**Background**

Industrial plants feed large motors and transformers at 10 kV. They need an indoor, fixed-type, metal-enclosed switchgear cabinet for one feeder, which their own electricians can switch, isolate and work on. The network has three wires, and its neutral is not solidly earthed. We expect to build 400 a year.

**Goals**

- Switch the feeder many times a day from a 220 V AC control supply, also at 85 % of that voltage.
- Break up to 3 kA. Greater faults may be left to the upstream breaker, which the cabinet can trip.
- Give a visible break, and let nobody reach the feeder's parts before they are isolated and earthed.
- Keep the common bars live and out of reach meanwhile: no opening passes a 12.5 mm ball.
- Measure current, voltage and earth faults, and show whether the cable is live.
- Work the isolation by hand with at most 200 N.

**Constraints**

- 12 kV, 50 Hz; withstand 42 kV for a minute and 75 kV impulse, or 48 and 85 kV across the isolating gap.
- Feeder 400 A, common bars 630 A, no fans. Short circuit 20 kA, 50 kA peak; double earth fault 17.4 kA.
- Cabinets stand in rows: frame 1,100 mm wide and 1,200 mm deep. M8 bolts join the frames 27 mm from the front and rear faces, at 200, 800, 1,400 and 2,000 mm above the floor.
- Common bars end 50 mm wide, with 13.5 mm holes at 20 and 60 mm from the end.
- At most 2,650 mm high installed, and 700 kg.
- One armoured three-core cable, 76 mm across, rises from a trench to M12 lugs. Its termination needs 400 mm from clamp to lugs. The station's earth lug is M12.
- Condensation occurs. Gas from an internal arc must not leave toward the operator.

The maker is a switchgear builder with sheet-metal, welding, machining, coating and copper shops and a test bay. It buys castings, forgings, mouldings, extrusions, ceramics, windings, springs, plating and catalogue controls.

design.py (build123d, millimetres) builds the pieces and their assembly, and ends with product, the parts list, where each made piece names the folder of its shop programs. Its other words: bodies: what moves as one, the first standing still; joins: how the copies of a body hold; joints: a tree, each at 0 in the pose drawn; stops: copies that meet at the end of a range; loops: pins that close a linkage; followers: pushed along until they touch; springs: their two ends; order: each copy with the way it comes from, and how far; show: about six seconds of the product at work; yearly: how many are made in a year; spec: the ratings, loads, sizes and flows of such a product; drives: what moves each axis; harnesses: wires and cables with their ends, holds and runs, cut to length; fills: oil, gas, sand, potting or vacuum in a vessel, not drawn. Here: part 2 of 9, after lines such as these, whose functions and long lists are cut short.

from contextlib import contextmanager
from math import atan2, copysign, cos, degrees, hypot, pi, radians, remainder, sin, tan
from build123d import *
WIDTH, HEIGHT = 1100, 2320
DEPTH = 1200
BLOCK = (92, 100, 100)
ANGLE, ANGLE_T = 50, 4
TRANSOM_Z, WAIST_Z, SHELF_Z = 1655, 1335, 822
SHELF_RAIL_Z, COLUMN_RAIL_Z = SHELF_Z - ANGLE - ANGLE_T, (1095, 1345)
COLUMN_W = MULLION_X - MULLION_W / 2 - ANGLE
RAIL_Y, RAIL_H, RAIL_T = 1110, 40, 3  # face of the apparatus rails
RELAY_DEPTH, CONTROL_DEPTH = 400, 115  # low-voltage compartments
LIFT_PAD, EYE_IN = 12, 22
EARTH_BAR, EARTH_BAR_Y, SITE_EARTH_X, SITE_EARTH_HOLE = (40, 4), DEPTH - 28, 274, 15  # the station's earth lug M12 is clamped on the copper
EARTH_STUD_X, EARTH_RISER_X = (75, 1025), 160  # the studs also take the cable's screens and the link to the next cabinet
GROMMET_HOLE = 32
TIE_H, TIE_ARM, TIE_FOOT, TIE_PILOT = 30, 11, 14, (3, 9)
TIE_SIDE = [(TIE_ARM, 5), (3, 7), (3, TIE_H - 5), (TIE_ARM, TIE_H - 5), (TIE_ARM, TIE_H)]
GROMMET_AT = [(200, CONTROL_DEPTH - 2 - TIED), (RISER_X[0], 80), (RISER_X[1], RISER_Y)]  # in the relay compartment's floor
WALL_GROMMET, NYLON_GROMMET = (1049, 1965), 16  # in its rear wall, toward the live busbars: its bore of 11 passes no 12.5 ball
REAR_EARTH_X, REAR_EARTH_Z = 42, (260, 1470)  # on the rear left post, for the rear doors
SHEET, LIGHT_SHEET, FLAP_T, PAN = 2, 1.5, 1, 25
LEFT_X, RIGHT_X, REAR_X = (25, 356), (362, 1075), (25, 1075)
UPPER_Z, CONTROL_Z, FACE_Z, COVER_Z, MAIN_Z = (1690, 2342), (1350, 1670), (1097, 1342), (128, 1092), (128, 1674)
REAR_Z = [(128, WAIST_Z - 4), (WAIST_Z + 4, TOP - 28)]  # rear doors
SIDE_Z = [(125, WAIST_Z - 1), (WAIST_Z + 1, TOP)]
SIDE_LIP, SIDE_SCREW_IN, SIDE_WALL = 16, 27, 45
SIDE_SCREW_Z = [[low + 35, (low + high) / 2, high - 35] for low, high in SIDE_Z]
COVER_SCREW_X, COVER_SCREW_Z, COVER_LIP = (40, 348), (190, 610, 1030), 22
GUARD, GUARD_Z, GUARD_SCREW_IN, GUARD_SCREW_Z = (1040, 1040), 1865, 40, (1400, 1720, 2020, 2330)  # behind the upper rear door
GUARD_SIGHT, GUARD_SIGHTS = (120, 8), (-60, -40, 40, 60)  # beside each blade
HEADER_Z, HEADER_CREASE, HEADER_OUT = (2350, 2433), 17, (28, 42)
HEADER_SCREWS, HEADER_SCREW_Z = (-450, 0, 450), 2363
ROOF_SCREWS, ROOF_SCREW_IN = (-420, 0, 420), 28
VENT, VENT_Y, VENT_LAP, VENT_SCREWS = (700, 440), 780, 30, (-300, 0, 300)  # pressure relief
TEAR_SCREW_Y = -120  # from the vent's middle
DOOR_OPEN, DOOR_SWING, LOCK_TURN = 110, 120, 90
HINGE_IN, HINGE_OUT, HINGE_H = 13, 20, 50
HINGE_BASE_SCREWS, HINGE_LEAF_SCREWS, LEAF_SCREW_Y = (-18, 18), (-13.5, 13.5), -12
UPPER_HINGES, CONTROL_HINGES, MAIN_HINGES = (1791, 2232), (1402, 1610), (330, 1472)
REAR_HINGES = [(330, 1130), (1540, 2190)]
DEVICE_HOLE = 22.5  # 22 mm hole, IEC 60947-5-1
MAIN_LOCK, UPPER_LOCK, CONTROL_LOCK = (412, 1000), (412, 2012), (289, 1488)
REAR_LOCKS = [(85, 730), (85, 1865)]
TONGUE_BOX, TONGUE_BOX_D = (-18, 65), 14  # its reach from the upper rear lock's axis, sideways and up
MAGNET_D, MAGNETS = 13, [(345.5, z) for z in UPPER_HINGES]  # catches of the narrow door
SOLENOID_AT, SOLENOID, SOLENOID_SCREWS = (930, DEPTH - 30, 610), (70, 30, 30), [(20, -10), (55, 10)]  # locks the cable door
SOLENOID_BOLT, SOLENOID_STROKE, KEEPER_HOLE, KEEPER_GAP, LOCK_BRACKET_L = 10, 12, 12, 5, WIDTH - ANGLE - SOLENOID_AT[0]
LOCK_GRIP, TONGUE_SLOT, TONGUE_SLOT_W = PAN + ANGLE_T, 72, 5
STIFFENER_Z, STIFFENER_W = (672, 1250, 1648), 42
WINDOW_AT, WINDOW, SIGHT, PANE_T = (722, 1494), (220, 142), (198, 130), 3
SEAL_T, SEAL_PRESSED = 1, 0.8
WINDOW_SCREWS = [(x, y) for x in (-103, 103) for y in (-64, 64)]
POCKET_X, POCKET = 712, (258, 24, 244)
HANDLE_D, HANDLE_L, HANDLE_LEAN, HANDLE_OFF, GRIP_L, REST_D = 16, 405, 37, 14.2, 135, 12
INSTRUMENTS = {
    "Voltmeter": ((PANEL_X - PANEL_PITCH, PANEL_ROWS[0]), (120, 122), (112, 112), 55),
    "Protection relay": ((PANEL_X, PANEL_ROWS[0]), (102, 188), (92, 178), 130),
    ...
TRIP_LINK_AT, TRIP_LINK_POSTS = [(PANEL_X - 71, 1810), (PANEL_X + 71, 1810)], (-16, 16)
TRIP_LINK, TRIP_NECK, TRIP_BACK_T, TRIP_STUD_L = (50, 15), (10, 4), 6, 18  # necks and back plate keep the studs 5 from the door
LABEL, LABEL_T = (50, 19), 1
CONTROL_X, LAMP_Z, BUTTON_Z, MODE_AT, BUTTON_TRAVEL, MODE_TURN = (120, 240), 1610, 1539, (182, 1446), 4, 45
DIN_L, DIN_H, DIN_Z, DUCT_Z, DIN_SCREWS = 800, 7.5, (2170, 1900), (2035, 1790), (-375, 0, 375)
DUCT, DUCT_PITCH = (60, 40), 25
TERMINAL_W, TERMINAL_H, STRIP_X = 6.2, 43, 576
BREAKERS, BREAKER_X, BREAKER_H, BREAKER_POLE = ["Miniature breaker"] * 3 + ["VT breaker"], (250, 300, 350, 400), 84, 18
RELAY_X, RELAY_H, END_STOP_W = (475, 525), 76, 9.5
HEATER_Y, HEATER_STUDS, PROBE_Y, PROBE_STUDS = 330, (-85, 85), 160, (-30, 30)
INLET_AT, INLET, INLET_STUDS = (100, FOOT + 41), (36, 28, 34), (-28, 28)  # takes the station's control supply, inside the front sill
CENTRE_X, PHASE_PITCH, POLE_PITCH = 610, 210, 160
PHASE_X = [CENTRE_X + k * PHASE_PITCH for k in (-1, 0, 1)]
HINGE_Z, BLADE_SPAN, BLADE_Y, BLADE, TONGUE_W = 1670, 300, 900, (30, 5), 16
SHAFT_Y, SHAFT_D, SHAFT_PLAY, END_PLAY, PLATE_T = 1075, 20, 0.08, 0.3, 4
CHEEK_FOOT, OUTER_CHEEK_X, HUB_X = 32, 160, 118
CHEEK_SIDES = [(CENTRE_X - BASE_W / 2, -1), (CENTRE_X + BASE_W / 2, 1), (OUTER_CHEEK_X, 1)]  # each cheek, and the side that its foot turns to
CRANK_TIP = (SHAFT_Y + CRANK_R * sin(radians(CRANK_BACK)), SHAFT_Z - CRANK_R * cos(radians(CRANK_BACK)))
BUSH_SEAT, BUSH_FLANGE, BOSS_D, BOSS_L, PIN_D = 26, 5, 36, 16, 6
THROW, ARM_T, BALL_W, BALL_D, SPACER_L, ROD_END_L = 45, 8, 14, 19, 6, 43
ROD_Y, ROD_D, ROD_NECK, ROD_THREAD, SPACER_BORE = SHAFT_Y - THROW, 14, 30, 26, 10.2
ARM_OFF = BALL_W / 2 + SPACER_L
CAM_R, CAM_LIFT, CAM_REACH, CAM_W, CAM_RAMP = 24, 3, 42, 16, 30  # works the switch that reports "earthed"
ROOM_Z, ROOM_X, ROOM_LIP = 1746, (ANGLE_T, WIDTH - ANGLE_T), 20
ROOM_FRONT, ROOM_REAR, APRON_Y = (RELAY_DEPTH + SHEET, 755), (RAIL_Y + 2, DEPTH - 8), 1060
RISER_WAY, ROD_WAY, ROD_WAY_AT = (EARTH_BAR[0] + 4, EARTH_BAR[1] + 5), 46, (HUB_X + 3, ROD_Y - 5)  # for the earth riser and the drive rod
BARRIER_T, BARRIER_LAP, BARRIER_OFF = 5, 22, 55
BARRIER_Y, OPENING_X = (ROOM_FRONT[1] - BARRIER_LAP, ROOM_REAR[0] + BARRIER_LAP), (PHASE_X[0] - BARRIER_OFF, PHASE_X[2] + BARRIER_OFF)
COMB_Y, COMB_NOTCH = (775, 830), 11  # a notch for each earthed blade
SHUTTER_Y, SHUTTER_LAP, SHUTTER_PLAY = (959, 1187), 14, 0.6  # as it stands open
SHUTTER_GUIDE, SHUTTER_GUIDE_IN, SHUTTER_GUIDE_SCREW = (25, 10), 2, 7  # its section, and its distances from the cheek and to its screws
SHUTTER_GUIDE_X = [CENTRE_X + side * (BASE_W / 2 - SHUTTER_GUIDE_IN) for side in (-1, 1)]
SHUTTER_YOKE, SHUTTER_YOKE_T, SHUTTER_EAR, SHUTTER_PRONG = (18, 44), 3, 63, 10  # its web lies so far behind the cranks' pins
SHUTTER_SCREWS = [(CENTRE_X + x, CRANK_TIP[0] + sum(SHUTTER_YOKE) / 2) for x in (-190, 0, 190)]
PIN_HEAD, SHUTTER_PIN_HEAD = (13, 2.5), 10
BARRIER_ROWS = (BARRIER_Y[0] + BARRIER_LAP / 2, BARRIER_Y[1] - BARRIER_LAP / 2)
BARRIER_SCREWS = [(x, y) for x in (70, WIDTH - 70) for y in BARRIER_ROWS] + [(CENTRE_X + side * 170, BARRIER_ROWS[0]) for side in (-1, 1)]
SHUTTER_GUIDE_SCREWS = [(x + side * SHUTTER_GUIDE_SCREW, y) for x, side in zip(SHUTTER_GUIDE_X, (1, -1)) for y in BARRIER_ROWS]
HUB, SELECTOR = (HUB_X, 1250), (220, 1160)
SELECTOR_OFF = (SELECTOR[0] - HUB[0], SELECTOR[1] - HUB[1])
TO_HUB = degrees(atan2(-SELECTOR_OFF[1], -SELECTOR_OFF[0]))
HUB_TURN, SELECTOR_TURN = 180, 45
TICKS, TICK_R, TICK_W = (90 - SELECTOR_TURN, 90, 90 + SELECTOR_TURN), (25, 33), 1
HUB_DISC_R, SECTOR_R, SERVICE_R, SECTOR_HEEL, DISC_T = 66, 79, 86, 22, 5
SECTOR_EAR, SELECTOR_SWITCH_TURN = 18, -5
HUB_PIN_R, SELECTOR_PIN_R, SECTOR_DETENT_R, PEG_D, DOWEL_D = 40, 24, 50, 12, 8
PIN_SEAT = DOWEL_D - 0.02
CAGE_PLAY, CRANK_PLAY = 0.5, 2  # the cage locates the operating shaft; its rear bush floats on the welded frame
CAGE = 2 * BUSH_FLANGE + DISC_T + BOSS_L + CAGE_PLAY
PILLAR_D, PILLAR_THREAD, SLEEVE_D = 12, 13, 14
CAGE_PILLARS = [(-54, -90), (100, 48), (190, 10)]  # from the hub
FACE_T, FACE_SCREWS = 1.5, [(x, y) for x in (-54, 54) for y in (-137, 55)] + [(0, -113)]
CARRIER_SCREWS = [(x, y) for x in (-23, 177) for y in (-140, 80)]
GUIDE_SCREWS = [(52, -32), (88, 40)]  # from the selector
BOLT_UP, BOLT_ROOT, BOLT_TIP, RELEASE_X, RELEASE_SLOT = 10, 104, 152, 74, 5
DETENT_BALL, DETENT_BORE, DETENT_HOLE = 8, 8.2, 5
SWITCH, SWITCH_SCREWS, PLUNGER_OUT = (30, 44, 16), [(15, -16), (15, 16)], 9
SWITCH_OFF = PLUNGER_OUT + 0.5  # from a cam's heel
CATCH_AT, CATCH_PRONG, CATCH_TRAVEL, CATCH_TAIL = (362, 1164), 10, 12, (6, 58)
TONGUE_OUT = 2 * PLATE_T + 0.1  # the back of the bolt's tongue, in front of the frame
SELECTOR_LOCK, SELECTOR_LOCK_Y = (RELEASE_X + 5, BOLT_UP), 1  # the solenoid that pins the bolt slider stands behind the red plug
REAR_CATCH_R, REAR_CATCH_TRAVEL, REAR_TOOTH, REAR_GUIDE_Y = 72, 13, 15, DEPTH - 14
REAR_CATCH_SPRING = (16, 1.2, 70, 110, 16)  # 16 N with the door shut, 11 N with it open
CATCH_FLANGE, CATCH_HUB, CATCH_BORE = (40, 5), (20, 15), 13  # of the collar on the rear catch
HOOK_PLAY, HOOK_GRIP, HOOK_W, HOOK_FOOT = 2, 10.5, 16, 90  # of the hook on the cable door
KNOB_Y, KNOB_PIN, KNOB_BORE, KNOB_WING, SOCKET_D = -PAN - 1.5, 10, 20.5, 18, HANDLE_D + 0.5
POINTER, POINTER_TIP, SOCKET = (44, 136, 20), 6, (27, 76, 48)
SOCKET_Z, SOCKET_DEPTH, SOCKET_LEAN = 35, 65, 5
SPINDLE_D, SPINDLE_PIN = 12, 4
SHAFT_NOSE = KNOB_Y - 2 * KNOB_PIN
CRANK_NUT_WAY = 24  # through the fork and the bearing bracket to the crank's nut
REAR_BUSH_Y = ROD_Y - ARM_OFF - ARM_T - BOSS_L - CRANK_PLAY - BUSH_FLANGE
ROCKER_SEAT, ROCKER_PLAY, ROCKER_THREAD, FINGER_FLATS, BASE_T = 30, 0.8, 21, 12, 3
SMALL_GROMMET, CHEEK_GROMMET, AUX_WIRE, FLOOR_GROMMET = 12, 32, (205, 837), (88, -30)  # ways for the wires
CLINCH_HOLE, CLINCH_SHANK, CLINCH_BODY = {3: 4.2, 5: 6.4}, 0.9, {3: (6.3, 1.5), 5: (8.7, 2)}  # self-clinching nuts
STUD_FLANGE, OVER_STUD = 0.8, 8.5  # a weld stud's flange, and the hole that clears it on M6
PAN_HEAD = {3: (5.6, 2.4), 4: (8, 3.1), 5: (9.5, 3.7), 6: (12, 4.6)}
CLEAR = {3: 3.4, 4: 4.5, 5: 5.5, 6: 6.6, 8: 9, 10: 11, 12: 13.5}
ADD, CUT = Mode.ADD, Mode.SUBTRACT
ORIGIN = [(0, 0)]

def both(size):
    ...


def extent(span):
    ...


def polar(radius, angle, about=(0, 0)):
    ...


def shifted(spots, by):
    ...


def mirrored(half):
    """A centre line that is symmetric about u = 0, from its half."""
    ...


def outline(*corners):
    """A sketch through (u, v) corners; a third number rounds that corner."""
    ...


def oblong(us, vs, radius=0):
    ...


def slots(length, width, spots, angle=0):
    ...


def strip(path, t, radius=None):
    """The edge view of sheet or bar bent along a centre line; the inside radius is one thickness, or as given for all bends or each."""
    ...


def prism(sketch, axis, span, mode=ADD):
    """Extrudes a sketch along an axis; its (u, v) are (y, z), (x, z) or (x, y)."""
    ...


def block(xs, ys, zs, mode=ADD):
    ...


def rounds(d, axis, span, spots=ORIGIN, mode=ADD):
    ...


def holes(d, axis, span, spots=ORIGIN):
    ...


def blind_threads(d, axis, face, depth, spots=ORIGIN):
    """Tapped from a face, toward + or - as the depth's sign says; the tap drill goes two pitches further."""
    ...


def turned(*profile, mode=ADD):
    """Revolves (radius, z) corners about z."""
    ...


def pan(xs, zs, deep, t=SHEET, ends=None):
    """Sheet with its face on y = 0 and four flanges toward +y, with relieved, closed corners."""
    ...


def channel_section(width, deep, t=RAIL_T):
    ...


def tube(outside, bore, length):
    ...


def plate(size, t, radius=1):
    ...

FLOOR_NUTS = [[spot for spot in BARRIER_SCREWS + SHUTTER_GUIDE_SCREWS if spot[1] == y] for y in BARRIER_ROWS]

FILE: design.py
def make_floor_ledge():
    """Its apron reaches forward between the disconnector's cheeks to the shut shutter; the shutter's screws are put in through it."""
    (front, rear), h, through = ROOM_REAR, SHEET / 2, (-SHEET, 0)
    with BuildPart() as part:
        prism(strip([(front, -h), (rear - h, -h), (rear - h, -ROOM_LIP)], SHEET), "x", ROOM_X)
        prism(oblong((SHUTTER_GUIDE_X[0] + 2, SHUTTER_GUIDE_X[1] - 2), (APRON_Y, front + 10), 5), "z", through)
        holes(CLINCH_HOLE[5], "z", through, FLOOR_NUTS[1])
        holes(PAN_HEAD[4][0] + 3, "z", through, SHUTTER_SCREWS)
    return part.part


def side_barrier(xs):
    """The board beside the blades' opening; it slides back round the disconnector's cheeks."""
    through = (0, BARRIER_T)
    with BuildPart() as part:
        prism(oblong(xs, BARRIER_Y, 3), "z", through)
        for x, side in CHEEK_SIDES:
            block((x - 2 * side, x + (PLATE_T + 2) * side), (SHAFT_Y - 28, DEPTH), through, CUT)
            block((x, x + (CHEEK_FOOT + 19) * side), (RAIL_Y - 2 * PLATE_T, DEPTH), through, CUT)
        holes(ROD_WAY, "z", through, [ROD_WAY_AT])
        holes(CLEAR[5], "z", through, BARRIER_SCREWS + SHUTTER_GUIDE_SCREWS)
    return part.part


def make_left_barrier():
    return side_barrier((ROOM_X[0], OPENING_X[0]))


def make_right_barrier():
    return side_barrier((OPENING_X[1], ROOM_X[1]))


def make_middle_barrier():
    """A comb in front of the opening; the earthed blades lie in its notches."""
    (root, edge), w, through = COMB_Y, COMB_NOTCH / 2, (0, BARRIER_T)
    notch = outline(*mirrored([(w + 2, edge), (w, edge - 8), (w, root)]))
    with BuildPart() as part:
        prism(oblong((OPENING_X[0] + 1, OPENING_X[1] - 1), (BARRIER_Y[0], edge), 3), "z", through)
        for x in [phase_x + off for phase_x in PHASE_X for off in both(TONGUE_W + BLADE[1])]:
            prism(Pos(x, 0) * notch, "z", through, CUT)
        holes(CLEAR[5], "z", through, BARRIER_SCREWS)
    return part.part


def make_shutter():
    """Slides on the side barriers, and follows the opening blades up to the comb."""
    with BuildPart() as part:
        prism(oblong((OPENING_X[0] - SHUTTER_LAP, OPENING_X[1] + SHUTTER_LAP), SHUTTER_Y, 5), "z", (0, BARRIER_T))
        holes(CLEAR[4], "z", (0, BARRIER_T), SHUTTER_SCREWS)
    return part.part


SHUTTER_REBATE = (OPENING_X[0] - SHUTTER_LAP - SHUTTER_PLAY - SHUTTER_GUIDE_X[0], BARRIER_T + SHUTTER_PLAY)  # from the guide's back, and high


def make_shutter_guide():
    """A rebated bar over the shutter's edge, its back on x = 0."""
    (wide, high), ys = SHUTTER_GUIDE, both(extent(BARRIER_Y))
    with BuildPart() as part:
        block((0, wide), ys, (0, high))
        block((SHUTTER_REBATE[0], wide), ys, (0, SHUTTER_REBATE[1]), CUT)
        holes(CLEAR[5], "z", (0, high), [(SHUTTER_GUIDE_SCREW, y) for y in both(extent(BARRIER_ROWS))])
    return part.part


def make_shutter_yoke():
    """Stands on the shutter, under the middle crank's pin; its two forks drop over the long heads of the outer cranks' pins."""
    (front, rear), t, top = SHUTTER_YOKE, SHUTTER_YOKE_T, SHUTTER_EAR
    ear, r, foot = PHASE_PITCH + (BLADE_PACK + SHUTTER_PIN_HEAD) / 2, PIN_HEAD[0] / 2 + 0.2, 2 * t + 2
    with BuildPart() as part:
        prism(strip(mirrored([(-ear, top), (-ear, t / 2)]), t), "y", (front, rear))
        for x in both(2 * ear):
            prism(outline((-r - SHUTTER_PRONG, foot, 3), (front, foot), (front, top), (-r - SHUTTER_PRONG, top, 14)), "x", (x - t / 2, x + t / 2))
        prism(slots(2 * (top - SHUTTER_PRONG), 2 * r, ORIGIN, 90), "x", both(2 * ear + t), CUT)
        holes(4, "z", (0, t), shifted(SHUTTER_SCREWS, (-CENTRE_X, -CRANK_TIP[0])))
    return part.part


def make_control_box():
    """Open toward +y; slotted for the lock's tongue."""
    high, x, z = TRANSOM_Z - COLUMN_RAIL_Z[1] - ANGLE / 2, ANGLE + COLUMN_W, COLUMN_RAIL_Z[1] + ANGLE / 2
    with BuildPart() as part:
        pan((0, COLUMN_W), (0, high), CONTROL_DEPTH)
        block((0, SHEET), (CONTROL_DEPTH - 10, CONTROL_DEPTH), [CONTROL_LOCK[1] - z - 15 + dz for dz in both(TONGUE_SLOT)], CUT)
        holes(GROMMET_HOLE, "z", (high - SHEET, high), [(x - GROMMET_AT[0][0], CONTROL_DEPTH - GROMMET_AT[0][1])])
    return part.part


def catch_way(x=0):
    """The window that guides the rear catch."""
    prism(Pos(x, 0) * oblong(both(CATCH_PRONG + 0.6), both(ARM_T + 0.6)), "z", (-PLATE_T, 0), CUT)


def make_bearing_bracket():
    """A web between the left waist and shelf rails, so that the drive rod's force twists neither; carries the operating shaft's rear bush and the rear catch."""
    (wall, toe), ear = (ANGLE_T - HUB[0], ANGLE - HUB[0]), REAR_CATCH_R + 14
    top, foot = WAIST_Z - ANGLE / 2 - HUB[1], SHELF_RAIL_Z + ANGLE_T - HUB[1]
    with BuildPart() as part:
        prism(outline((wall, top), (wall, foot), (toe, foot), (40, -16, 20), (ear, -16, 6), (ear, 16, 6), (26, 26, 20), (toe, top)), "z", (-PLATE_T, 0))
        holes(BUSH_SEAT, "z", (-PLATE_T, 0))
        holes(CRANK_NUT_WAY, "z", (-PLATE_T, 0), [(0, -THROW)])
        catch_way(REAR_CATCH_R)
    return part.part


def make_catch_guide():
    """Hangs from the rear waist rail."""
    with BuildPart() as part:
        top = WAIST_Z - ANGLE / 2 - HUB[1]
        prism(outline((-14, top), (-14, -14, 6), (14, -14, 6), (14, top)), "z", (-PLATE_T, 0))
        catch_way()
    return part.part


def make_lifting_pad():
    with BuildPart() as part:
        prism(oblong((0, ANGLE), (0, ANGLE), 2), "z", (0, LIFT_PAD))
        holes(12, "z", (0, LIFT_PAD), [(EYE_IN, EYE_IN)])
    return part.part


def make_tie_post():
    """A T-shaped tab on a spot-welded foot; a wire bundle is tied to its arm."""
    half = [(TIE_ARM, 0), *TIE_SIDE]
    with BuildPart() as part:
        prism(strip([(0, TIE_H), (0, SHEET / 2), (TIE_FOOT, SHEET / 2)], SHEET), "x", both(2 * TIE_ARM))
        prism(outline(*half, *[(-x, z) for x, z in reversed(half)]), "y", (-SHEET, TIE_FOOT), Mode.INTERSECT)
        holes(TIE_PILOT[0], "z", (0, SHEET), [(0, TIE_PILOT[1])])  # for the die's pilot
    return part.part


def make_timber_block():
    return plate(BLOCK, BLOCK[2], 0)


def make_earth_bar():
    with BuildPart() as part:
        block(both(WIDTH - 2 * ANGLE - 10), both(EARTH_BAR[0]), (0, EARTH_BAR[1]))
        holes(CLEAR[10], "z", (0, EARTH_BAR[1]), [(x - WIDTH / 2, 0) for x in EARTH_STUD_X])
        holes(SITE_EARTH_HOLE, "z", (0, EARTH_BAR[1]), [(SITE_EARTH_X - WIDTH / 2, 0)])
    return part.part


# ---------------------------------------------------------------- covers
def side_cover(level):
    """A pan with a lip turned out along each post."""
    (low, high), half = SIDE_Z[level], DEPTH / 2 - SIDE_WALL
    with BuildPart() as part:
        pan((-half, half), (0, high - low), PAN, ends=PAN - 4.5)
        for side in (-1, 1):
            lip = [(side * (half - 1), 10), (side * (half - 1), PAN - 1), (side * (DEPTH / 2 - SIDE_LIP), PAN - 1)]
            prism(strip(lip, SHEET), "z", (4.5, high - low - 4.5))
        holes(7, "y", (PAN - SHEET, PAN), [(x, z - low) for x in both(DEPTH - 2 * SIDE_SCREW_IN) for z in SIDE_SCREW_Z[level]])
    return part.part


def make_lower_side_cover():
    return side_cover(0)


def make_upper_side_cover():
    return side_cover(1)


def make_front_cover():
    """A pan with a lip turned in along each side; it is screwed on from inside the cabinet."""
    wide, high, relief = extent(LEFT_X), extent(COVER_Z), 2 * SHEET + 0.5
    with BuildPart() as part:
        pan((0, wide), (0, high), PAN, ends=PAN - relief)
        for edge, side in ((0, 1), (wide, -1)):
            prism(strip([(edge + side, 10), (edge + side, PAN - 1), (edge + side * COVER_LIP, PAN - 1)], SHEET), "z", (relief, high - relief))
        holes(CLINCH_HOLE[5], "y", (PAN - SHEET, PAN), [(x - LEFT_X[0], z - COVER_Z[0]) for x in COVER_SCREW_X for z in COVER_SCREW_Z])
    return part.part


def make_busbar_guard():
    """Shuts off the busbars, which stay live; the blades are seen through its slots, and the door's lock tongue and earth stud pass it."""
    lock_x, lock_z = REAR_LOCKS[1]
    with BuildPart() as part:
        add(plate(GUARD, LIGHT_SHEET, 5))
        holes(CLEAR[5], "z", (0, LIGHT_SHEET), GUARD_SPOTS)
        prism(slots(*GUARD_SIGHT, [(x + dx - WIDTH / 2, 0) for x in PHASE_X for dx in GUARD_SIGHTS], 90), "z", (0, LIGHT_SHEET), CUT)
        prism(Pos(WIDTH / 2 - lock_x, lock_z - GUARD_Z) * oblong(both(24), (-13, 61), 4), "z", (0, LIGHT_SHEET), CUT)
        prism(slots(40, 18, [(REAR_EARTH_X - 12 - WIDTH / 2, REAR_EARTH_Z[1] - GUARD_Z)]), "z", (0, LIGHT_SHEET), CUT)
    return part.part


def make_tongue_box():
    """Stands inside the rear right post, about the upper lock's axis, and closes in the lock's tongue behind the guard's cut-out."""
    with BuildPart() as part:
        pan(TONGUE_BOX, TONGUE_BOX, TONGUE_BOX_D, LIGHT_SHEET)
    return part.part


GUARD_SPOTS = [(x, z - GUARD_Z) for x in both(WIDTH - 2 * GUARD_SCREW_IN) for z in GUARD_SCREW_Z]
ROOF_SPOTS = [(x, y) for x in ROOF_SCREWS for y in both(DEPTH - 2 * ROOF_SCREW_IN)] + [(x, y) for x in both(WIDTH - 2 * ROOF_SCREW_IN) for y in ROOF_SCREWS]
VENT_SPOTS = {5: [(x, -(VENT[1] + VENT_LAP) / 2) for x in VENT_SCREWS], 3: [(x, TEAR_SCREW_Y) for x in both(VENT[0] + VENT_LAP)]}  # by thread


def make_roof():
    vent = (0, VENT_Y - DEPTH / 2)
    with BuildPart() as part:
        with BuildSketch():
            Rectangle(WIDTH, DEPTH)
            with GridLocations(WIDTH, DEPTH, 2, 2):
                Rectangle(2 * ANGLE + 10, 2 * ANGLE + 10, mode=CUT)
            with Locations(vent):
                RectangleRounded(*VENT, 10, mode=CUT)
        extrude(amount=SHEET)
        holes(7, "z", (0, SHEET), ROOF_SPOTS)
        for d, spots in VENT_SPOTS.items():
            holes(CLINCH_HOLE[d], "z", (0, SHEET), shifted(spots, vent))
    return part.part


def make_relief_flap():
    """At 1.1 kPa, half of what the main door bears, arc gas tears the two nylon screws at its sides, and it folds up along its row of slots."""
    with BuildPart() as part:
        prism(oblong(both(VENT[0] + 2 * VENT_LAP), both(VENT[1] + 2 * VENT_LAP), 5), "z", (0, FLAP_T))
        for d, spots in VENT_SPOTS.items():
            holes(CLEAR[d], "z", (0, FLAP_T), spots)
        prism(slots(100, 2, [(120 * (k - 2.5), -VENT[1] / 2 - 4) for k in range(6)]), "z", (0, FLAP_T), CUT)
    return part.part


def header_line(inset):
    """The header's section, so far inside its outer face."""
    high = extent(HEADER_Z)
    return [(-inset, inset), (inset - HEADER_OUT[0], inset), (inset - HEADER_OUT[1], high - HEADER_CREASE), (inset - HEADER_OUT[1], high - inset), (0, high - inset)]


def make_header():
    with BuildPart() as part:
        prism(strip([(-1, 22), *header_line(1)], SHEET), "x", both(WIDTH - 2 * SHEET))
        holes(CLINCH_HOLE[5], "y", (-SHEET, 0), [(x, HEADER_SCREW_Z - HEADER_Z[0]) for x in HEADER_SCREWS])
    return part.part


def make_header_end():
    with BuildPart() as part:
        prism(outline(*[(y, z, 3) for y, z in header_line(0)[:-1]], header_line(0)[-1]), "x", both(SHEET))
    return part.part


# ---------------------------------------------------------------- doors
def door(xs, zs, hinges, right, devices=()):
    """A door pan from its lower left corner, drilled for its hinges and 22 mm devices."""
    pan((0, extent(xs)), (0, extent(zs)), PAN)
    edge = extent(xs) - SHEET if right else 0
    holes(CLEAR[5], "x", (edge, edge + SHEET), [(PAN + LEAF_SCREW_Y, z + dz - zs[0]) for z in hinges for dz in HINGE_LEAF_SCREWS])
    if devices:
        holes(DEVICE_HOLE, "y", (0, SHEET), shifted(devices, (-xs[0], -zs[0])))


def sight():
    """The window's barrel-sided opening."""
    w, h, bulge = SIGHT[0] / 2, SIGHT[1] / 2, 12
    corners = [(w - bulge, bulge - h), (w - bulge, h - bulge), (bulge - w, h - bulge), (bulge - w, bulge - h)]
    with BuildSketch() as sketch:
        with BuildLine():
            for k, crown in enumerate([(w, 0), (0, h), (-w, 0), (0, -h)]):
                ThreePointArc(corners[k], crown, corners[(k + 1) % 4])
        make_face()
        fillet(sketch.vertices(), 18)
    return sketch.sketch


def make_main_door():
    with BuildPart() as part:
        door(RIGHT_X, MAIN_Z, MAIN_HINGES, True, [MAIN_LOCK])
        prism(Pos(WINDOW_AT[0] - RIGHT_X[0], WINDOW_AT[1] - MAIN_Z[0]) * sight(), "y", (0, SHEET), CUT)
        holes(CLEAR[4], "y", (0, SHEET), shifted(WINDOW_SCREWS, (WINDOW_AT[0] - RIGHT_X[0], WINDOW_AT[1] - MAIN_Z[0])))
        prism(slots(34, 9, [(PAN - 10.5, SELECTOR[1] + BOLT_UP - MAIN_Z[0])], 90), "x", (0, SHEET), CUT)  # takes the interlock's bolt
    return part.part


def make_instrument_door():
    corner = (-RIGHT_X[0], -UPPER_Z[0])
    with BuildPart() as part:
        door(RIGHT_X, UPPER_Z, UPPER_HINGES, True, [UPPER_LOCK])
        for centre, _, (w, h), _ in INSTRUMENTS.values():
            prism(Pos(*shifted([centre], corner)[0]) * oblong(both(w), both(h)), "y", (0, SHEET), CUT)
        holes(TRIP_NECK[0] + 0.5, "y", (0, SHEET), shifted([(x, z + dz) for x, z in TRIP_LINK_AT for dz in TRIP_LINK_POSTS], corner))
    return part.part


def make_relay_door():
    with BuildPart() as part:
        door(LEFT_X, UPPER_Z, UPPER_HINGES, False)
    return part.part


def make_control_door():
    with BuildPart() as part:
        door(LEFT_X, CONTROL_Z, CONTROL_HINGES, False, [CONTROL_LOCK, MODE_AT] + [(x, z) for x in CONTROL_X for z in (LAMP_Z, BUTTON_Z)])
    return part.part


def rear_door(level):
    with BuildPart() as part:
        door(REAR_X, REAR_Z[level], REAR_HINGES[level], True, [REAR_LOCKS[level]])
    return part.part


def make_lower_rear_door():
    return rear_door(0)


def make_upper_rear_door():
    return rear_door(1)


def make_door_stiffener():
    z = (STIFFENER_W - LIGHT_SHEET) / 2
    with BuildPart() as part:
        prism(strip([(0, -z), (18, -z), (18, z), (0, z)], LIGHT_SHEET), "x", both(extent(RIGHT_X) - 9))
    return part.part


def make_handle_pocket():
    w, deep, high, h, relief = POCKET[0] / 2, POCKET[1], POCKET[2], LIGHT_SHEET / 2, 3.5
    with BuildPart() as part:
        prism(strip([(h - w, 0), (h - w, deep - h), (w - h, deep - h), (w - h, 0)], LIGHT_SHEET), "z", (relief, high))
        prism(strip([(0, h), (deep - h, h), (deep - h, 10)], LIGHT_SHEET), "x", (relief - w, w - relief))
        holes(300, "y", (deep - LIGHT_SHEET, deep), [(0, high + 90)])
        holes(80, "y", (deep - LIGHT_SHEET, deep), [(0, 95)])
    return part.part


def make_window_pane():
    with BuildPart() as part:
        prism(oblong(both(WINDOW[0]), both(WINDOW[1]), 3), "z", (0, PANE_T))
        holes(6.5, "z", (0, PANE_T), WINDOW_SCREWS)
    return part.part


def make_window_seal():
    with BuildPart() as part:
        prism(oblong(both(WINDOW[0]), both(WINDOW[1]), 3), "z", (0, SEAL_T))
        prism(sight(), "z", (0, SEAL_T), CUT)
        holes(CLEAR[4], "z", (0, SEAL_T), WINDOW_SCREWS)
    return part.part


def make_window_frame():
    with BuildPart() as part:
        prism(oblong(both(WINDOW[0]), both(WINDOW[1]), 3), "z", (0, SHEET))
        prism(sight(), "z", (0, SHEET), CUT)
        holes(CLEAR[4], "z", (0, SHEET), WINDOW_SCREWS)
    return part.part


def make_handle_bar():
    r = HANDLE_D / 2
    with BuildPart() as part:
        turned((0, 0), (r - 1, 0), (r, 1), (r, HANDLE_L - 1), (r - 1, HANDLE_L), (0, HANDLE_L))
    return part.part


def make_handle_rest():
    return tube(REST_D, 0, 22)


def make_handle_grip():
    bore = HANDLE_D / 2 - 0.25
    with BuildPart() as part:
        turned((bore, 0), (12.5, 0, 2), (14, GRIP_L, 8), (0, GRIP_L), (0, GRIP_L - 8), (bore, GRIP_L - 8))
    return part.part


def make_label():
    return plate(LABEL, LABEL_T)


def make_hinge_base():
    """Two knuckles on the z axis; the foot stands on the frame at +y."""
    with BuildPart() as part:
        prism(outline((-7, -7, 6.9), (1.9, -7, 6.9), (12, -1.2, 3), (12, HINGE_OUT), (-7, HINGE_OUT)), "z", both(HINGE_H))
        block((-7, 12), (-8, 7.3), both(18.2), CUT)
        holes(6, "z", both(HINGE_H))
        holes(5, "y", (HINGE_OUT - 10, HINGE_OUT), [(0, z) for z in HINGE_BASE_SCREWS])
    return part.part


def make_hinge_leaf():
    """The middle knuckle, whose nose meets the base at full swing, and the plate on the door's edge at -x."""
    edge = HINGE_IN - LEFT_X[0]
    with BuildPart() as part:
        rounds(14, "z", both(18))
        block((edge, 0), (-4, 3), both(18))
        prism(Rot(0, 0, -DOOR_SWING) * outline((0, 0), (8, -7), (12, -2, 3), (12, 7.3), (3, 7.3)), "z", both(18))
        block((edge, edge + 4.5), (-4, 14), both(HINGE_H - 6))
        holes(6.1, "z", both(18))
        holes(5, "x", (edge, edge + 4.5), [(HINGE_OUT + LEAF_SCREW_Y, z) for z in HINGE_LEAF_SCREWS])
    return part.part


def make_hinge_pin():
    with BuildPart() as part:
        turned((0, -HINGE_H), (3, -HINGE_H, 1), (3, 0), (4.5, 0), (4.5, 1.5, 1), (0, 1.5))
    return part.part


def make_lock_housing():
    """Panel devices have the door's face on z = 0 and their fronts toward +z."""
    with BuildPart() as part:
        turned((6.1, -18), (11, -18), (11, 0), (15, 0), (14, 5, 1.5), (9.1, 5), (9.1, 0), (6.1, 0))
        prism(outline((2, -2), (2, 9), (-9, 9, 8), (-9, -2)), "z", (-18, -15), CUT)  # quarter-turn recess
    return part.part


def make_lock_core():
    """Key barrel with its stop lug, and a square for the tongue."""
    with BuildPart() as part:
        turned((0, -LOCK_GRIP), (6, -LOCK_GRIP), (6, 0), (9, 0), (9, 5.5, 1), (0, 5.5))
        block((-8, 0), both(4), (-18, -15.1))
        rounds(18, "z", (-21, -18.1))
        block(both(8), both(8), (-LOCK_GRIP - 2.8, -LOCK_GRIP))
        holes(6, "z", (-LOCK_GRIP - 3, 7 - LOCK_GRIP))
        block(both(2), both(9), (1, 5.5), CUT)
    return part.part


def make_lock_tongue():
    with BuildPart() as part:
        prism(oblong((-58, 10), both(20), 6), "z", (-3, 0))
        for side in (-1, 1):  # ramps that draw the door shut
            prism(outline((side * 5, 0), (side * 10, 0), (side * 10, -1)), "x", (-58, -20), CUT)
        block(both(8.1), both(8.1), (-3, 0), CUT)
    return part.part


def make_solenoid_lock():
    """Hangs under z = 0; the bolt comes out toward -x."""
    length, wide, high = SOLENOID
    with BuildPart() as part:
        prism(oblong(both(wide), (-high, 0), 2), "x", (0, length))
        holes(SOLENOID_BOLT + 0.1, "x", (0, 3), [(0, -high / 2)])
        holes(SOLENOID_BOLT + 2.1, "x", (3, 33 + SOLENOID_STROKE), [(0, -high / 2)])
        holes(4, "z", (-9, 0), SOLENOID_SCREWS)
    return part.part


def make_solenoid_bolt():
    with BuildPart() as part:
        rounds(SOLENOID_BOLT, "x", (-SOLENOID_STROKE - 1, 3), [(0, -SOLENOID[2] / 2)])
        chamfer(part.faces().sort_by(Axis.X)[0].edges(), 1.5)
        rounds(SOLENOID_BOLT + 2, "x", (3, 33), [(0, -SOLENOID[2] / 2)])
    return part.part


def make_door_keeper():
    """Stands on the cable door's inner face, and takes the solenoid's bolt."""
    reach = DEPTH + PAN - SHEET - SOLENOID_AT[1]
    with BuildPart() as part:
        prism(outline((-13, -13, 6), (0, -13), (reach, -50), (reach, 13), (-13, 13, 6)), "x", (-PLATE_T, 0))
        holes(KEEPER_HOLE, "x", (-PLATE_T, 0))
    return part.part


def make_door_hook():
    """Stands on the cable door, and reaches round the rear catch's collar. It swings off the collar only after it has drawn the catch's tooth into the fork's gap."""
    rim, face = CATCH_FLANGE[0] / 2, REAR_CATCH_SPRING[2] - HOOK_PLAY
    tip, arm = rim - HOOK_GRIP, rim + HOOK_PLAY
    with BuildPart() as part:
        prism(outline((tip, face - HOOK_W, 3), (arm + HOOK_W, face - HOOK_W, 8), (arm + HOOK_FOOT, REAR_CATCH_TIP), (arm, REAR_CATCH_TIP), (arm, face, 1.5), (tip, face, 0.5)), "z", both(ARM_T))
    return part.part


def make_magnet_catch():
    with BuildPart() as part:
        rounds(MAGNET_D, "z", (0, PAN - SHEET))
        rounds(4, "z", (-6, 0))
    return part.part


# ---------------------------------------------------------------- instruments and control gear
def instrument(name, proud):
    """Bezel, case, the clips that spring out behind the door, and the terminal strip."""
    _, bezel, cutout, deep = INSTRUMENTS[name]
    w, h = cutout[0] / 2 - 0.2, cutout[1] / 2 - 0.2
    prism(oblong(both(bezel[0]), both(bezel[1]), 2), "z", (0, proud))
    block((-w, w), (-h, h), (-deep, 0))
    for side in (-1, 1):
        prism(outline((side * w, -SHEET), (side * (w + 0.8), -SHEET), (side * w, -10)), "y", both(16))
        block((side * (w - 3), side * (w - 1.5)), both(30), (-35, -1), CUT)
    block((1 - w, w - 1), both(14), (-deep - 10, -deep))


DIAL = [(-54, -55), (22, -55), (54, -18), (54, 55), (-54, 55)]
RELAY_SCREEN, METER_SCREEN = ((-31, 31), (24, 60)), ((-55, 55), (-26, 56))


def make_voltmeter():
    with BuildPart() as part:
        instrument("Voltmeter", 11)
        prism(outline(*DIAL), "z", (8, 11), CUT)
        rounds(7, "z", (11, 12), [(42, -43)])
    return part.part


def make_voltmeter_dial():
    pivot = (32, -32)
    with BuildPart() as part:
        prism(outline(*DIAL), "z", (8, 9))
        block((-42, 20), (pivot[1] - 1, pivot[1] + 1), (9, 10))
        for k in range(1, 13):
            prism(slots(6 if k % 3 else 10, 1.2, [polar(72, 180 - 7.5 * k, pivot)], -7.5 * k), "z", (8.6, 9), CUT)
    return part.part


def make_protection_relay():
    with BuildPart() as part:
        instrument("Protection relay", 14)
        block(both(96), (18, 72), (13, 14), CUT)
        block(both(96), (-2, 15), (13, 14), CUT)
        block(*RELAY_SCREEN, (11, 14), CUT)
        rounds(4, "z", (13, 14), [(12 * k - 30, 5) for k in range(6)])
        keys = [(0, -16), (0, -40), (-14, -28), (14, -28), (-33, -19), (33, -19), (-33, -38), (33, -38), (10, -57), (32, -57)]
        prism(slots(14, 9, keys), "z", (14, 15))
    return part.part


def make_relay_display():
    with BuildPart() as part:
        block(*RELAY_SCREEN, (11, 13))
    return part.part


def make_power_meter():
    with BuildPart() as part:
        instrument("Power meter", 10)
        block(*METER_SCREEN, (8, 10), CUT)
        prism(slots(80, 16, [(0, -36)]), "z", (9, 10), CUT)
        prism(slots(13, 8, [(18 * k - 27, -36) for k in range(4)]), "z", (9, 11.5))
    return part.part

def make_meter_display():
    with BuildPart() as part:
        block(*METER_SCREEN, (8, 9.5))
    return part.part


def make_live_indicator():
    with BuildPart() as part:
        instrument("Live indicator", 5)
        rounds(9, "z", (5, 8), [(x, 22) for x in (-26, 0, 26)])
        block(both(16), (-20, -10), (5, 8))
    return part.part


def make_humidity_controller():
    with BuildPart() as part:
        instrument("Humidity controller", 7)
        prism(outline((-46, -1), (20, -1), (24, 3), (46, 3), (46, 22), (-46, 22)), "z", (6, 7), CUT)  # the display, over the keys' flap
        block(both(92), (-22, -21), (6, 7), CUT)
    return part.part


def make_trip_link():
    """Its studs pass the door in moulded necks."""
    posts = [(0, y) for y in TRIP_LINK_POSTS]
    with BuildPart() as part:
        prism(slots(*TRIP_LINK, ORIGIN, 90), "z", (0, 5))
        rounds(12, "z", (5, 20), posts)
        block(both(9), TRIP_LINK_POSTS, (9, 11))
        rounds(TRIP_NECK[0], "z", (-TRIP_NECK[1], 0), posts)
        rounds(4, "z", (-TRIP_STUD_L, 0), posts)
    return part.part


def make_trip_link_back():
    """Laps over the necks behind the door, and seats the nuts."""
    posts = [(0, y) for y in TRIP_LINK_POSTS]
    with BuildPart() as part:
        prism(slots(*TRIP_LINK, ORIGIN, 90), "z", (0, TRIP_BACK_T))
        holes(TRIP_NECK[0] + 0.2, "z", (0, TRIP_NECK[1] - SHEET + 0.3), posts)
        holes(4.2, "z", (0, TRIP_BACK_T), posts)
    return part.part


def make_lamp():
    with BuildPart() as part:
        turned((0, -48), (10, -48), (10, -20), (11, -20), (11, 0), (15, 0), (15, 5), (14, 5), (14, 14, 7), (0, 14))
    return part.part


def make_button_body():
    with BuildPart() as part:
        turned((0, -52), (10, -52), (10, -20), (11, -20), (11, 0), (15, 0), (15, 11, 2), (11.6, 11), (11.6, 8), (12.6, 8),
               (12.6, 6 - BUTTON_TRAVEL), (0, 6 - BUTTON_TRAVEL))
    return part.part


def make_button_cap():
    with BuildPart() as part:
        turned((0, 6), (12.5, 6), (12.5, 8), (11.5, 8), (11.5, 12.5, 1), (0, 12.5))
    return part.part


def make_mode_switch():
    with BuildPart() as part:
        prism(oblong(both(50), both(50), 3), "z", (0, 6))
        rounds(22, "z", (-20, 0))
        rounds(20, "z", (-60, -20))
        holes(8.1, "z", (-10, 6))
    return part.part


def make_mode_knob():
    with BuildPart() as part:
        rounds(8, "z", (-10, 6))
        rounds(26, "z", (6, 11))
        prism(outline((-5, -19, 2), (5, -19, 2), (3, 21, 2), (-3, 21, 2)), "z", (11, 26))
    return part.part


def make_din_rail():
    """DIN rail 35 x 7.5, EN 60715, back on z = 0."""
    with BuildPart() as part:
        prism(strip([(-17.5, 7), (-13, 7), (-13, 0.5), (13, 0.5), (13, 7), (17.5, 7)], 1, 0.8), "x", both(DIN_L))
        prism(slots(15, 5.3, [(25 * k, 0) for k in range(-15, 16)]), "z", (0, 1), CUT)
    return part.part


def rail_device(width, *steps):
    """A device with a DIN foot, the floor of its recess on z = 0; steps are (height, depth) of its body and nose."""
    with BuildPart() as part:
        for high, deep in steps:
            block(both(width), both(high), (0, deep))
        for side in (-1, 1):
            hook = [(17.6, 0), (17.6, -1.1), (16.8, -1.1), (18, -4), (19.2, -4), (19.2, 0)]
            prism(outline(*[(side * y, z) for y, z in hook]), "x", both(width))
    return part.part


def breaker(poles):
    return rail_device(poles * BREAKER_POLE, (BREAKER_H, 44), (45, 66), (10, 74))


def make_miniature_breaker():
    return breaker(2)


def make_vt_breaker():
    return breaker(1)


def make_auxiliary_relay():
    return rail_device(45, (RELAY_H, 52), (45, 78))


def make_terminal():
    return rail_device(TERMINAL_W - 0.1, (TERMINAL_H, 28), (24, 40))


def make_earth_terminal():
    return make_terminal()


def make_end_stop():
    return rail_device(END_STOP_W, (TERMINAL_H, 20), (30, 28))


def make_wire_duct():
    """Slotted fingers, with a groove under their tips for the cover."""
    wide, deep = DUCT
    with BuildPart() as part:
        prism(channel_section(wide, deep, 1.5), "x", both(DIN_L))
        for side in (-1, 1):
            block(both(DIN_L), (side * (wide / 2 - 0.6), side * wide), (deep - 5, deep - 2), CUT)
        holes(CLEAR[5], "z", (0, 1.5), [(x, 0) for x in DIN_SCREWS])
        prism(slots(2 * deep - 8, 14, [(DUCT_PITCH * k, deep) for k in range(-15, 16)], 90), "y", both(wide), CUT)
    return part.part


def make_duct_cover():
    w, deep = DUCT[0] / 2, DUCT[1]
    half = [(w, deep), (w, deep - 2), (w - 0.5, deep - 2), (w, deep - 5), (w + 1.2, deep - 5), (w + 1.2, deep + 1.2, 1)]
    with BuildPart() as part:
        prism(outline(*half, *[(-y, *rest) for y, *rest in reversed(half)]), "x", both(DIN_L))
    return part.part


def make_humidity_sensor():
    with BuildPart() as part:
        prism(oblong(both(80), both(24), 3), "z", (0, 3))
        prism(oblong(both(40), both(24), 2), "z", (0, 16))
        prism(slots(16, 2, [(5 * k, 0) for k in range(-3, 4)], 90), "z", (14, 16), CUT)
        holes(OVER_STUD, "z", (0, 3), [(x, 0) for x in PROBE_STUDS])
    return part.part


def make_supply_inlet():
    wide, high, deep = INLET
    with BuildPart() as part:
        prism(oblong(both(extent(INLET_STUDS) + 16), both(high), 3), "z", (0, 3))
        prism(oblong(both(wide), both(high), 2), "z", (0, deep))
        holes(5, "x", (wide / 2 - 10, wide / 2), [(8 * k, deep - 8) for k in (-1, 0, 1)])  # L, N and PE from the station
        holes(OVER_STUD, "z", (0, 3), [(x, 0) for x in INLET_STUDS])
    return part.part


def make_heater():
    with BuildPart() as part:
        block(both(190), both(36), (0, 4))
        block(both(140), (-18, 52), (0, 4))
        for k in range(9):
            block(both(140), (8.5 * k - 18, 8.5 * k - 16), (4, 50))
        holes(OVER_STUD, "z", (0, 4), [(x, 0) for x in HEATER_STUDS])
    return part.part


def grommet(hole, t, wall):
    r = hole / 2
    with BuildPart() as part:
        turned((r - wall, -2, 1), (r + 1, -2, 1), (r + 1, 0), (r, 0), (r, t), (r + 2, t), (r + 2, t + 2, 1), (r - wall, t + 2, 1))
    return part.part


def make_grommet():
    return grommet(GROMMET_HOLE, SHEET, 3)


def make_nylon_grommet():
    return grommet(NYLON_GROMMET, SHEET, 2.5)


def make_small_grommet():
    return grommet(SMALL_GROMMET, BASE_T, 1.5)


def make_cheek_grommet():
    return grommet(CHEEK_GROMMET, BASE_T, 1.5)


# ---------------------------------------------------------------- interlock and disconnector drive
# Plates lie in x, y as seen from the front, about the hub's or the selector's axis.
FACE_SPAN = ((LEFT_X[0] - HUB[0], LEFT_X[1] - HUB[0]), (FACE_Z[0] - HUB[1], FACE_Z[1] - HUB[1]))
DETENTS = [(HUB_PIN_R, 0), polar(SECTOR_DETENT_R, TO_HUB, SELECTOR_OFF)]


def pin_track(d, about, radius, start, sweep):
    """An arc slot whose ends stop a pin."""
    play = degrees(0.2 / radius)
    with BuildSketch() as sketch:
        with BuildLine(mode=Mode.PRIVATE):
            arc = CenterArc(about, radius, start + play, sweep - 2 * play)
        SlotArc(arc, d + 0.4)
    return sketch.sketch


def make_interlock_face():
    xs, zs = FACE_SPAN
    with BuildPart() as part:
        pan(xs, zs, PAN, FACE_T)
        holes(SHAFT_D + 2, "y", (0, FACE_T), ORIGIN + shifted([(RELEASE_X, BOLT_UP)], SELECTOR_OFF))
        holes(14, "y", (0, FACE_T), [SELECTOR_OFF])
        holes(CLEAR[5], "y", (0, FACE_T), FACE_SCREWS)
        prism(Pos(PAN, SELECTOR_OFF[1] + BOLT_UP) * oblong((-TONGUE_OUT - PLATE_T - 1, 5), both(30), 2), "x", (xs[1] - FACE_T, xs[1]), CUT)  # for the bolt's tongue
    return part.part


def make_interlock_carrier():
    (x0, x1), (y0, y1), through = *FACE_SPAN, (0, PLATE_T)
    with BuildPart() as part:
        prism(oblong((x0 + 3, x1 - 3), (y0 + 3, y1 - 3), 4), "z", through)
        holes(BUSH_SEAT, "z", through, ORIGIN + [SELECTOR_OFF])
        holes(CLEAR[6], "z", through, CARRIER_SCREWS)
        holes(SOLENOID_BOLT + 0.6, "z", through, shifted([SELECTOR_LOCK], SELECTOR_OFF))
        holes(6, "z", through, shifted(GUIDE_SCREWS, SELECTOR_OFF))
        holes(4, "z", through, [polar(y, SELECTOR_SWITCH_TURN + 90, polar(SECTOR_HEEL + SWITCH_OFF + x, SELECTOR_SWITCH_TURN, SELECTOR_OFF)) for x, y in SWITCH_SCREWS])
        prism(pin_track(PEG_D, (0, 0), HUB_PIN_R, 90, HUB_TURN), "z", through, CUT)
        prism(pin_track(DOWEL_D, SELECTOR_OFF, SELECTOR_PIN_R, 90 - SELECTOR_TURN, 2 * SELECTOR_TURN), "z", through, CUT)
    return part.part


def make_interlock_back_plate():
    with BuildPart() as part:
        prism(outline((-65, -122, 8), (135, -122, 8), (156, -55, 8), (202, -5, 8), (202, 60, 8), (-65, 60, 8)), "z", (-PLATE_T, 0))
        holes(BUSH_SEAT, "z", (-PLATE_T, 0), ORIGIN + [SELECTOR_OFF])
        holes(CLEAR[5], "z", (-PLATE_T, 0), CAGE_PILLARS)
    return part.part


def pillar(length):
    with BuildPart() as part:
        rounds(PILLAR_D, "z", (0, length))
        blind_threads(5, "z", length, -PILLAR_THREAD)
    return part.part


def make_cage_pillar():
    return pillar(CAGE)


def make_face_pillar():
    return pillar(PAN - FACE_T - PLATE_T)


def make_hub_disc():
    """Its notches free the selector at the ends of the travel; only the deeper one, with the blades earthed, passes the service horn."""
    with BuildPart() as part:
        rounds(2 * HUB_DISC_R, "z", (0, DISC_T))
        holes(2 * SECTOR_R + 1, "z", (0, DISC_T), [SELECTOR_OFF])
        holes(2 * SERVICE_R + 1, "z", (0, DISC_T), [(-SELECTOR_OFF[0], -SELECTOR_OFF[1])])
        holes(SHAFT_D + 0.2, "z", (0, DISC_T))
        holes(PEG_D, "z", (0, DISC_T), [(0, HUB_PIN_R)])
        holes(DETENT_HOLE, "z", (0, DISC_T), [polar(HUB_PIN_R, turn) for turn in (0, HUB_TURN)])
    return part.part


def make_stop_peg():
    """Takes the hand's whole pull at the ends of the hub's travel."""
    return tube(PEG_D, 0, DISC_T + BUSH_FLANGE + PLATE_T)


def make_selector_sector():
    """The notch between its horns frees the hub in the middle position only; its lobes allow the contactor in the other two."""
    with BuildPart() as part:
        rounds(2 * SECTOR_HEEL, "z", (0, DISC_T))
        rounds(SECTOR_HEEL + 2 * CAM_LIFT, "z", (0, DISC_T), [polar(SECTOR_HEEL / 2, SELECTOR_SWITCH_TURN + turn) for turn in both(2 * SELECTOR_TURN)])
        rounds(SECTOR_EAR, "z", (0, DISC_T), [(0, SELECTOR_PIN_R)])
        for radius, turn in ((SECTOR_R, 60), (SERVICE_R, -60)):
            with BuildSketch():
                Circle(radius)
                Polygon((0, 0), *[polar(2 * radius, TO_HUB + edge) for edge in sorted((0, turn))], align=None, mode=Mode.INTERSECT)
            extrude(amount=DISC_T)
        holes(2 * HUB_DISC_R + 1, "z", (0, DISC_T), [(-SELECTOR_OFF[0], -SELECTOR_OFF[1])])
        holes(SHAFT_D + 0.2, "z", (0, DISC_T))
        holes(PIN_SEAT, "z", (0, DISC_T), [(0, SELECTOR_PIN_R)])
        holes(DETENT_HOLE, "z", (0, DISC_T), [polar(SECTOR_DETENT_R, TO_HUB + k * SELECTOR_TURN) for k in (-1, 0, 1)])
    return part.part


def make_shaft_boss():
    with BuildPart() as part:
        rounds(BOSS_D, "z", (0, BOSS_L))
        holes(SHAFT_D, "z", (0, BOSS_L))
        holes(PIN_D, "x", both(BOSS_D), [(0, BOSS_L / 2)])
    return part.part


def flanged_bush(bore, seat, length, flange):
    """Pressed into a reamed seat, 0.04 tight."""
    r = seat / 2 + 0.02
    with BuildPart() as part:
        turned((bore / 2, -length), (r - 0.3, -length), (r, 0.6 - length), (r, 0), (seat / 2 + 4, 0), (seat / 2 + 4, flange), (bore / 2, flange))
    return part.part


def make_shaft_bush():
    return flanged_bush(SHAFT_D, BUSH_SEAT, PLATE_T, BUSH_FLANGE)


def shaft(length, pins):
    r = (SHAFT_D - SHAFT_PLAY) / 2
    with BuildPart() as part:
        turned((0, 0), (r - 1, 0), (r, 1), (r, length - 1), (r - 1, length), (0, length))
        holes(PIN_D, "x", both(SHAFT_D), [(0, z) for z in pins])
    return part.part


DISC_PIN_Y = BUSH_FLANGE + DISC_T + BOSS_L / 2


def make_operating_shaft():
    length, fork = ROD_Y - ARM_OFF - SHAFT_NOSE, REAR_BUSH_Y - PLATE_T - CRANK_PLAY - SHAFT_NOSE
    return shaft(length, [KNOB_PIN, DISC_PIN_Y - SHAFT_NOSE, *[back - ARM_T - BOSS_L / 2 for back in (fork, length)]])


def make_selector_spindle():
    r, nose = (SHAFT_D - SHAFT_PLAY) / 2, SPINDLE_D / 2 - 0.02
    step, length = -PLATE_T - SHAFT_NOSE, CAGE + PLATE_T + 2 - SHAFT_NOSE
    with BuildPart() as part:
        turned((0, 0), (nose - 1, 0), (nose, 1), (nose, step), (r, step), (r, length - 1), (r - 1, length), (0, length))
        holes(SPINDLE_PIN, "x", both(SPINDLE_D), [(0, KNOB_PIN)])
        holes(PIN_D, "x", both(SHAFT_D), [(0, DISC_PIN_Y - SHAFT_NOSE)])
    return part.part


def hub_casting():
    """A lens-shaped pointer, crowned toward its middle, under the block for the handle."""
    w, tip, high = POINTER[0] / 2, POINTER[1] / 2, POINTER[2]
    with BuildPart() as part:
        prism(outline((0, -tip, 8), (w, -tip / 2, 80), (w, tip / 2, 80), (0, tip, 2), (-w, tip / 2, 80), (-w, -tip / 2, 80)), "z", (0, high))
        prism(outline((-tip, 0), (tip, 0), (tip, POINTER_TIP), (0, high, 80), (-tip, POINTER_TIP)), "x", both(2 * POINTER[0]), Mode.INTERSECT)
        prism(oblong(both(SOCKET[0]), both(SOCKET[1]), 6), "z", (POINTER_TIP, SOCKET[2]))
        fillet(part.edges(Select.NEW), 2)
        fillet(part.faces().sort_by(Axis.Z)[-1].edges(), 4)
    return part.part


SOCKET_MOUTH = Pos(0, SOCKET[1] / 2, SOCKET_Z) * Rot(90 + SOCKET_LEAN, 0, 0)


def make_operating_hub():
    """A pointer, and in front of it a blind socket that leans the handle outward, so that the hand clears the lamps and the doors."""
    r = SOCKET_D / 2
    with BuildPart() as socket:
        turned((0, -2), (r, -2), (r, SOCKET_DEPTH), (0, SOCKET_DEPTH + 0.6 * r))
    with BuildPart() as part:
        add(hub_casting())
        holes(SHAFT_D, "z", (0, KNOB_BORE))
        add(SOCKET_MOUTH * socket.part, mode=CUT)
        holes(PIN_D, "x", both(POINTER[0] + 2), [(0, KNOB_PIN)])
    return part.part


def lever_casting():
    with BuildPart() as part:
        turned((0, 0), (12, 0), (12, 28, 4), (0, 28))
        prism(outline((-4, -92, 3), (4, -92, 3), (9, -20, 40), (8, 5), (0, 24, 1.5), (-8, 5), (-9, -20, 40)), "z", (KNOB_WING, 26))
    return part.part


def make_selector_lever():
    with BuildPart() as part:
        add(lever_casting())
        holes(SPINDLE_D, "z", (0, KNOB_BORE))
        holes(SPINDLE_PIN, "x", both(24), [(0, KNOB_PIN)])
    return part.part


def make_selector_scale():
    """Ticks for service, isolate and work."""
    with BuildPart() as part:
        with BuildSketch():
            with Locations((0, -12)):
                Circle(48)
            Polygon((0, -22), (70, 42), (-70, 42), align=None, mode=Mode.INTERSECT)
            Circle(7, mode=CUT)
        extrude(amount=LABEL_T)
        for turn in TICKS:
            prism(Rot(0, 0, turn) * oblong(TICK_R, both(TICK_W)), "z", (LABEL_T - 0.3, LABEL_T), CUT)
    return part.part
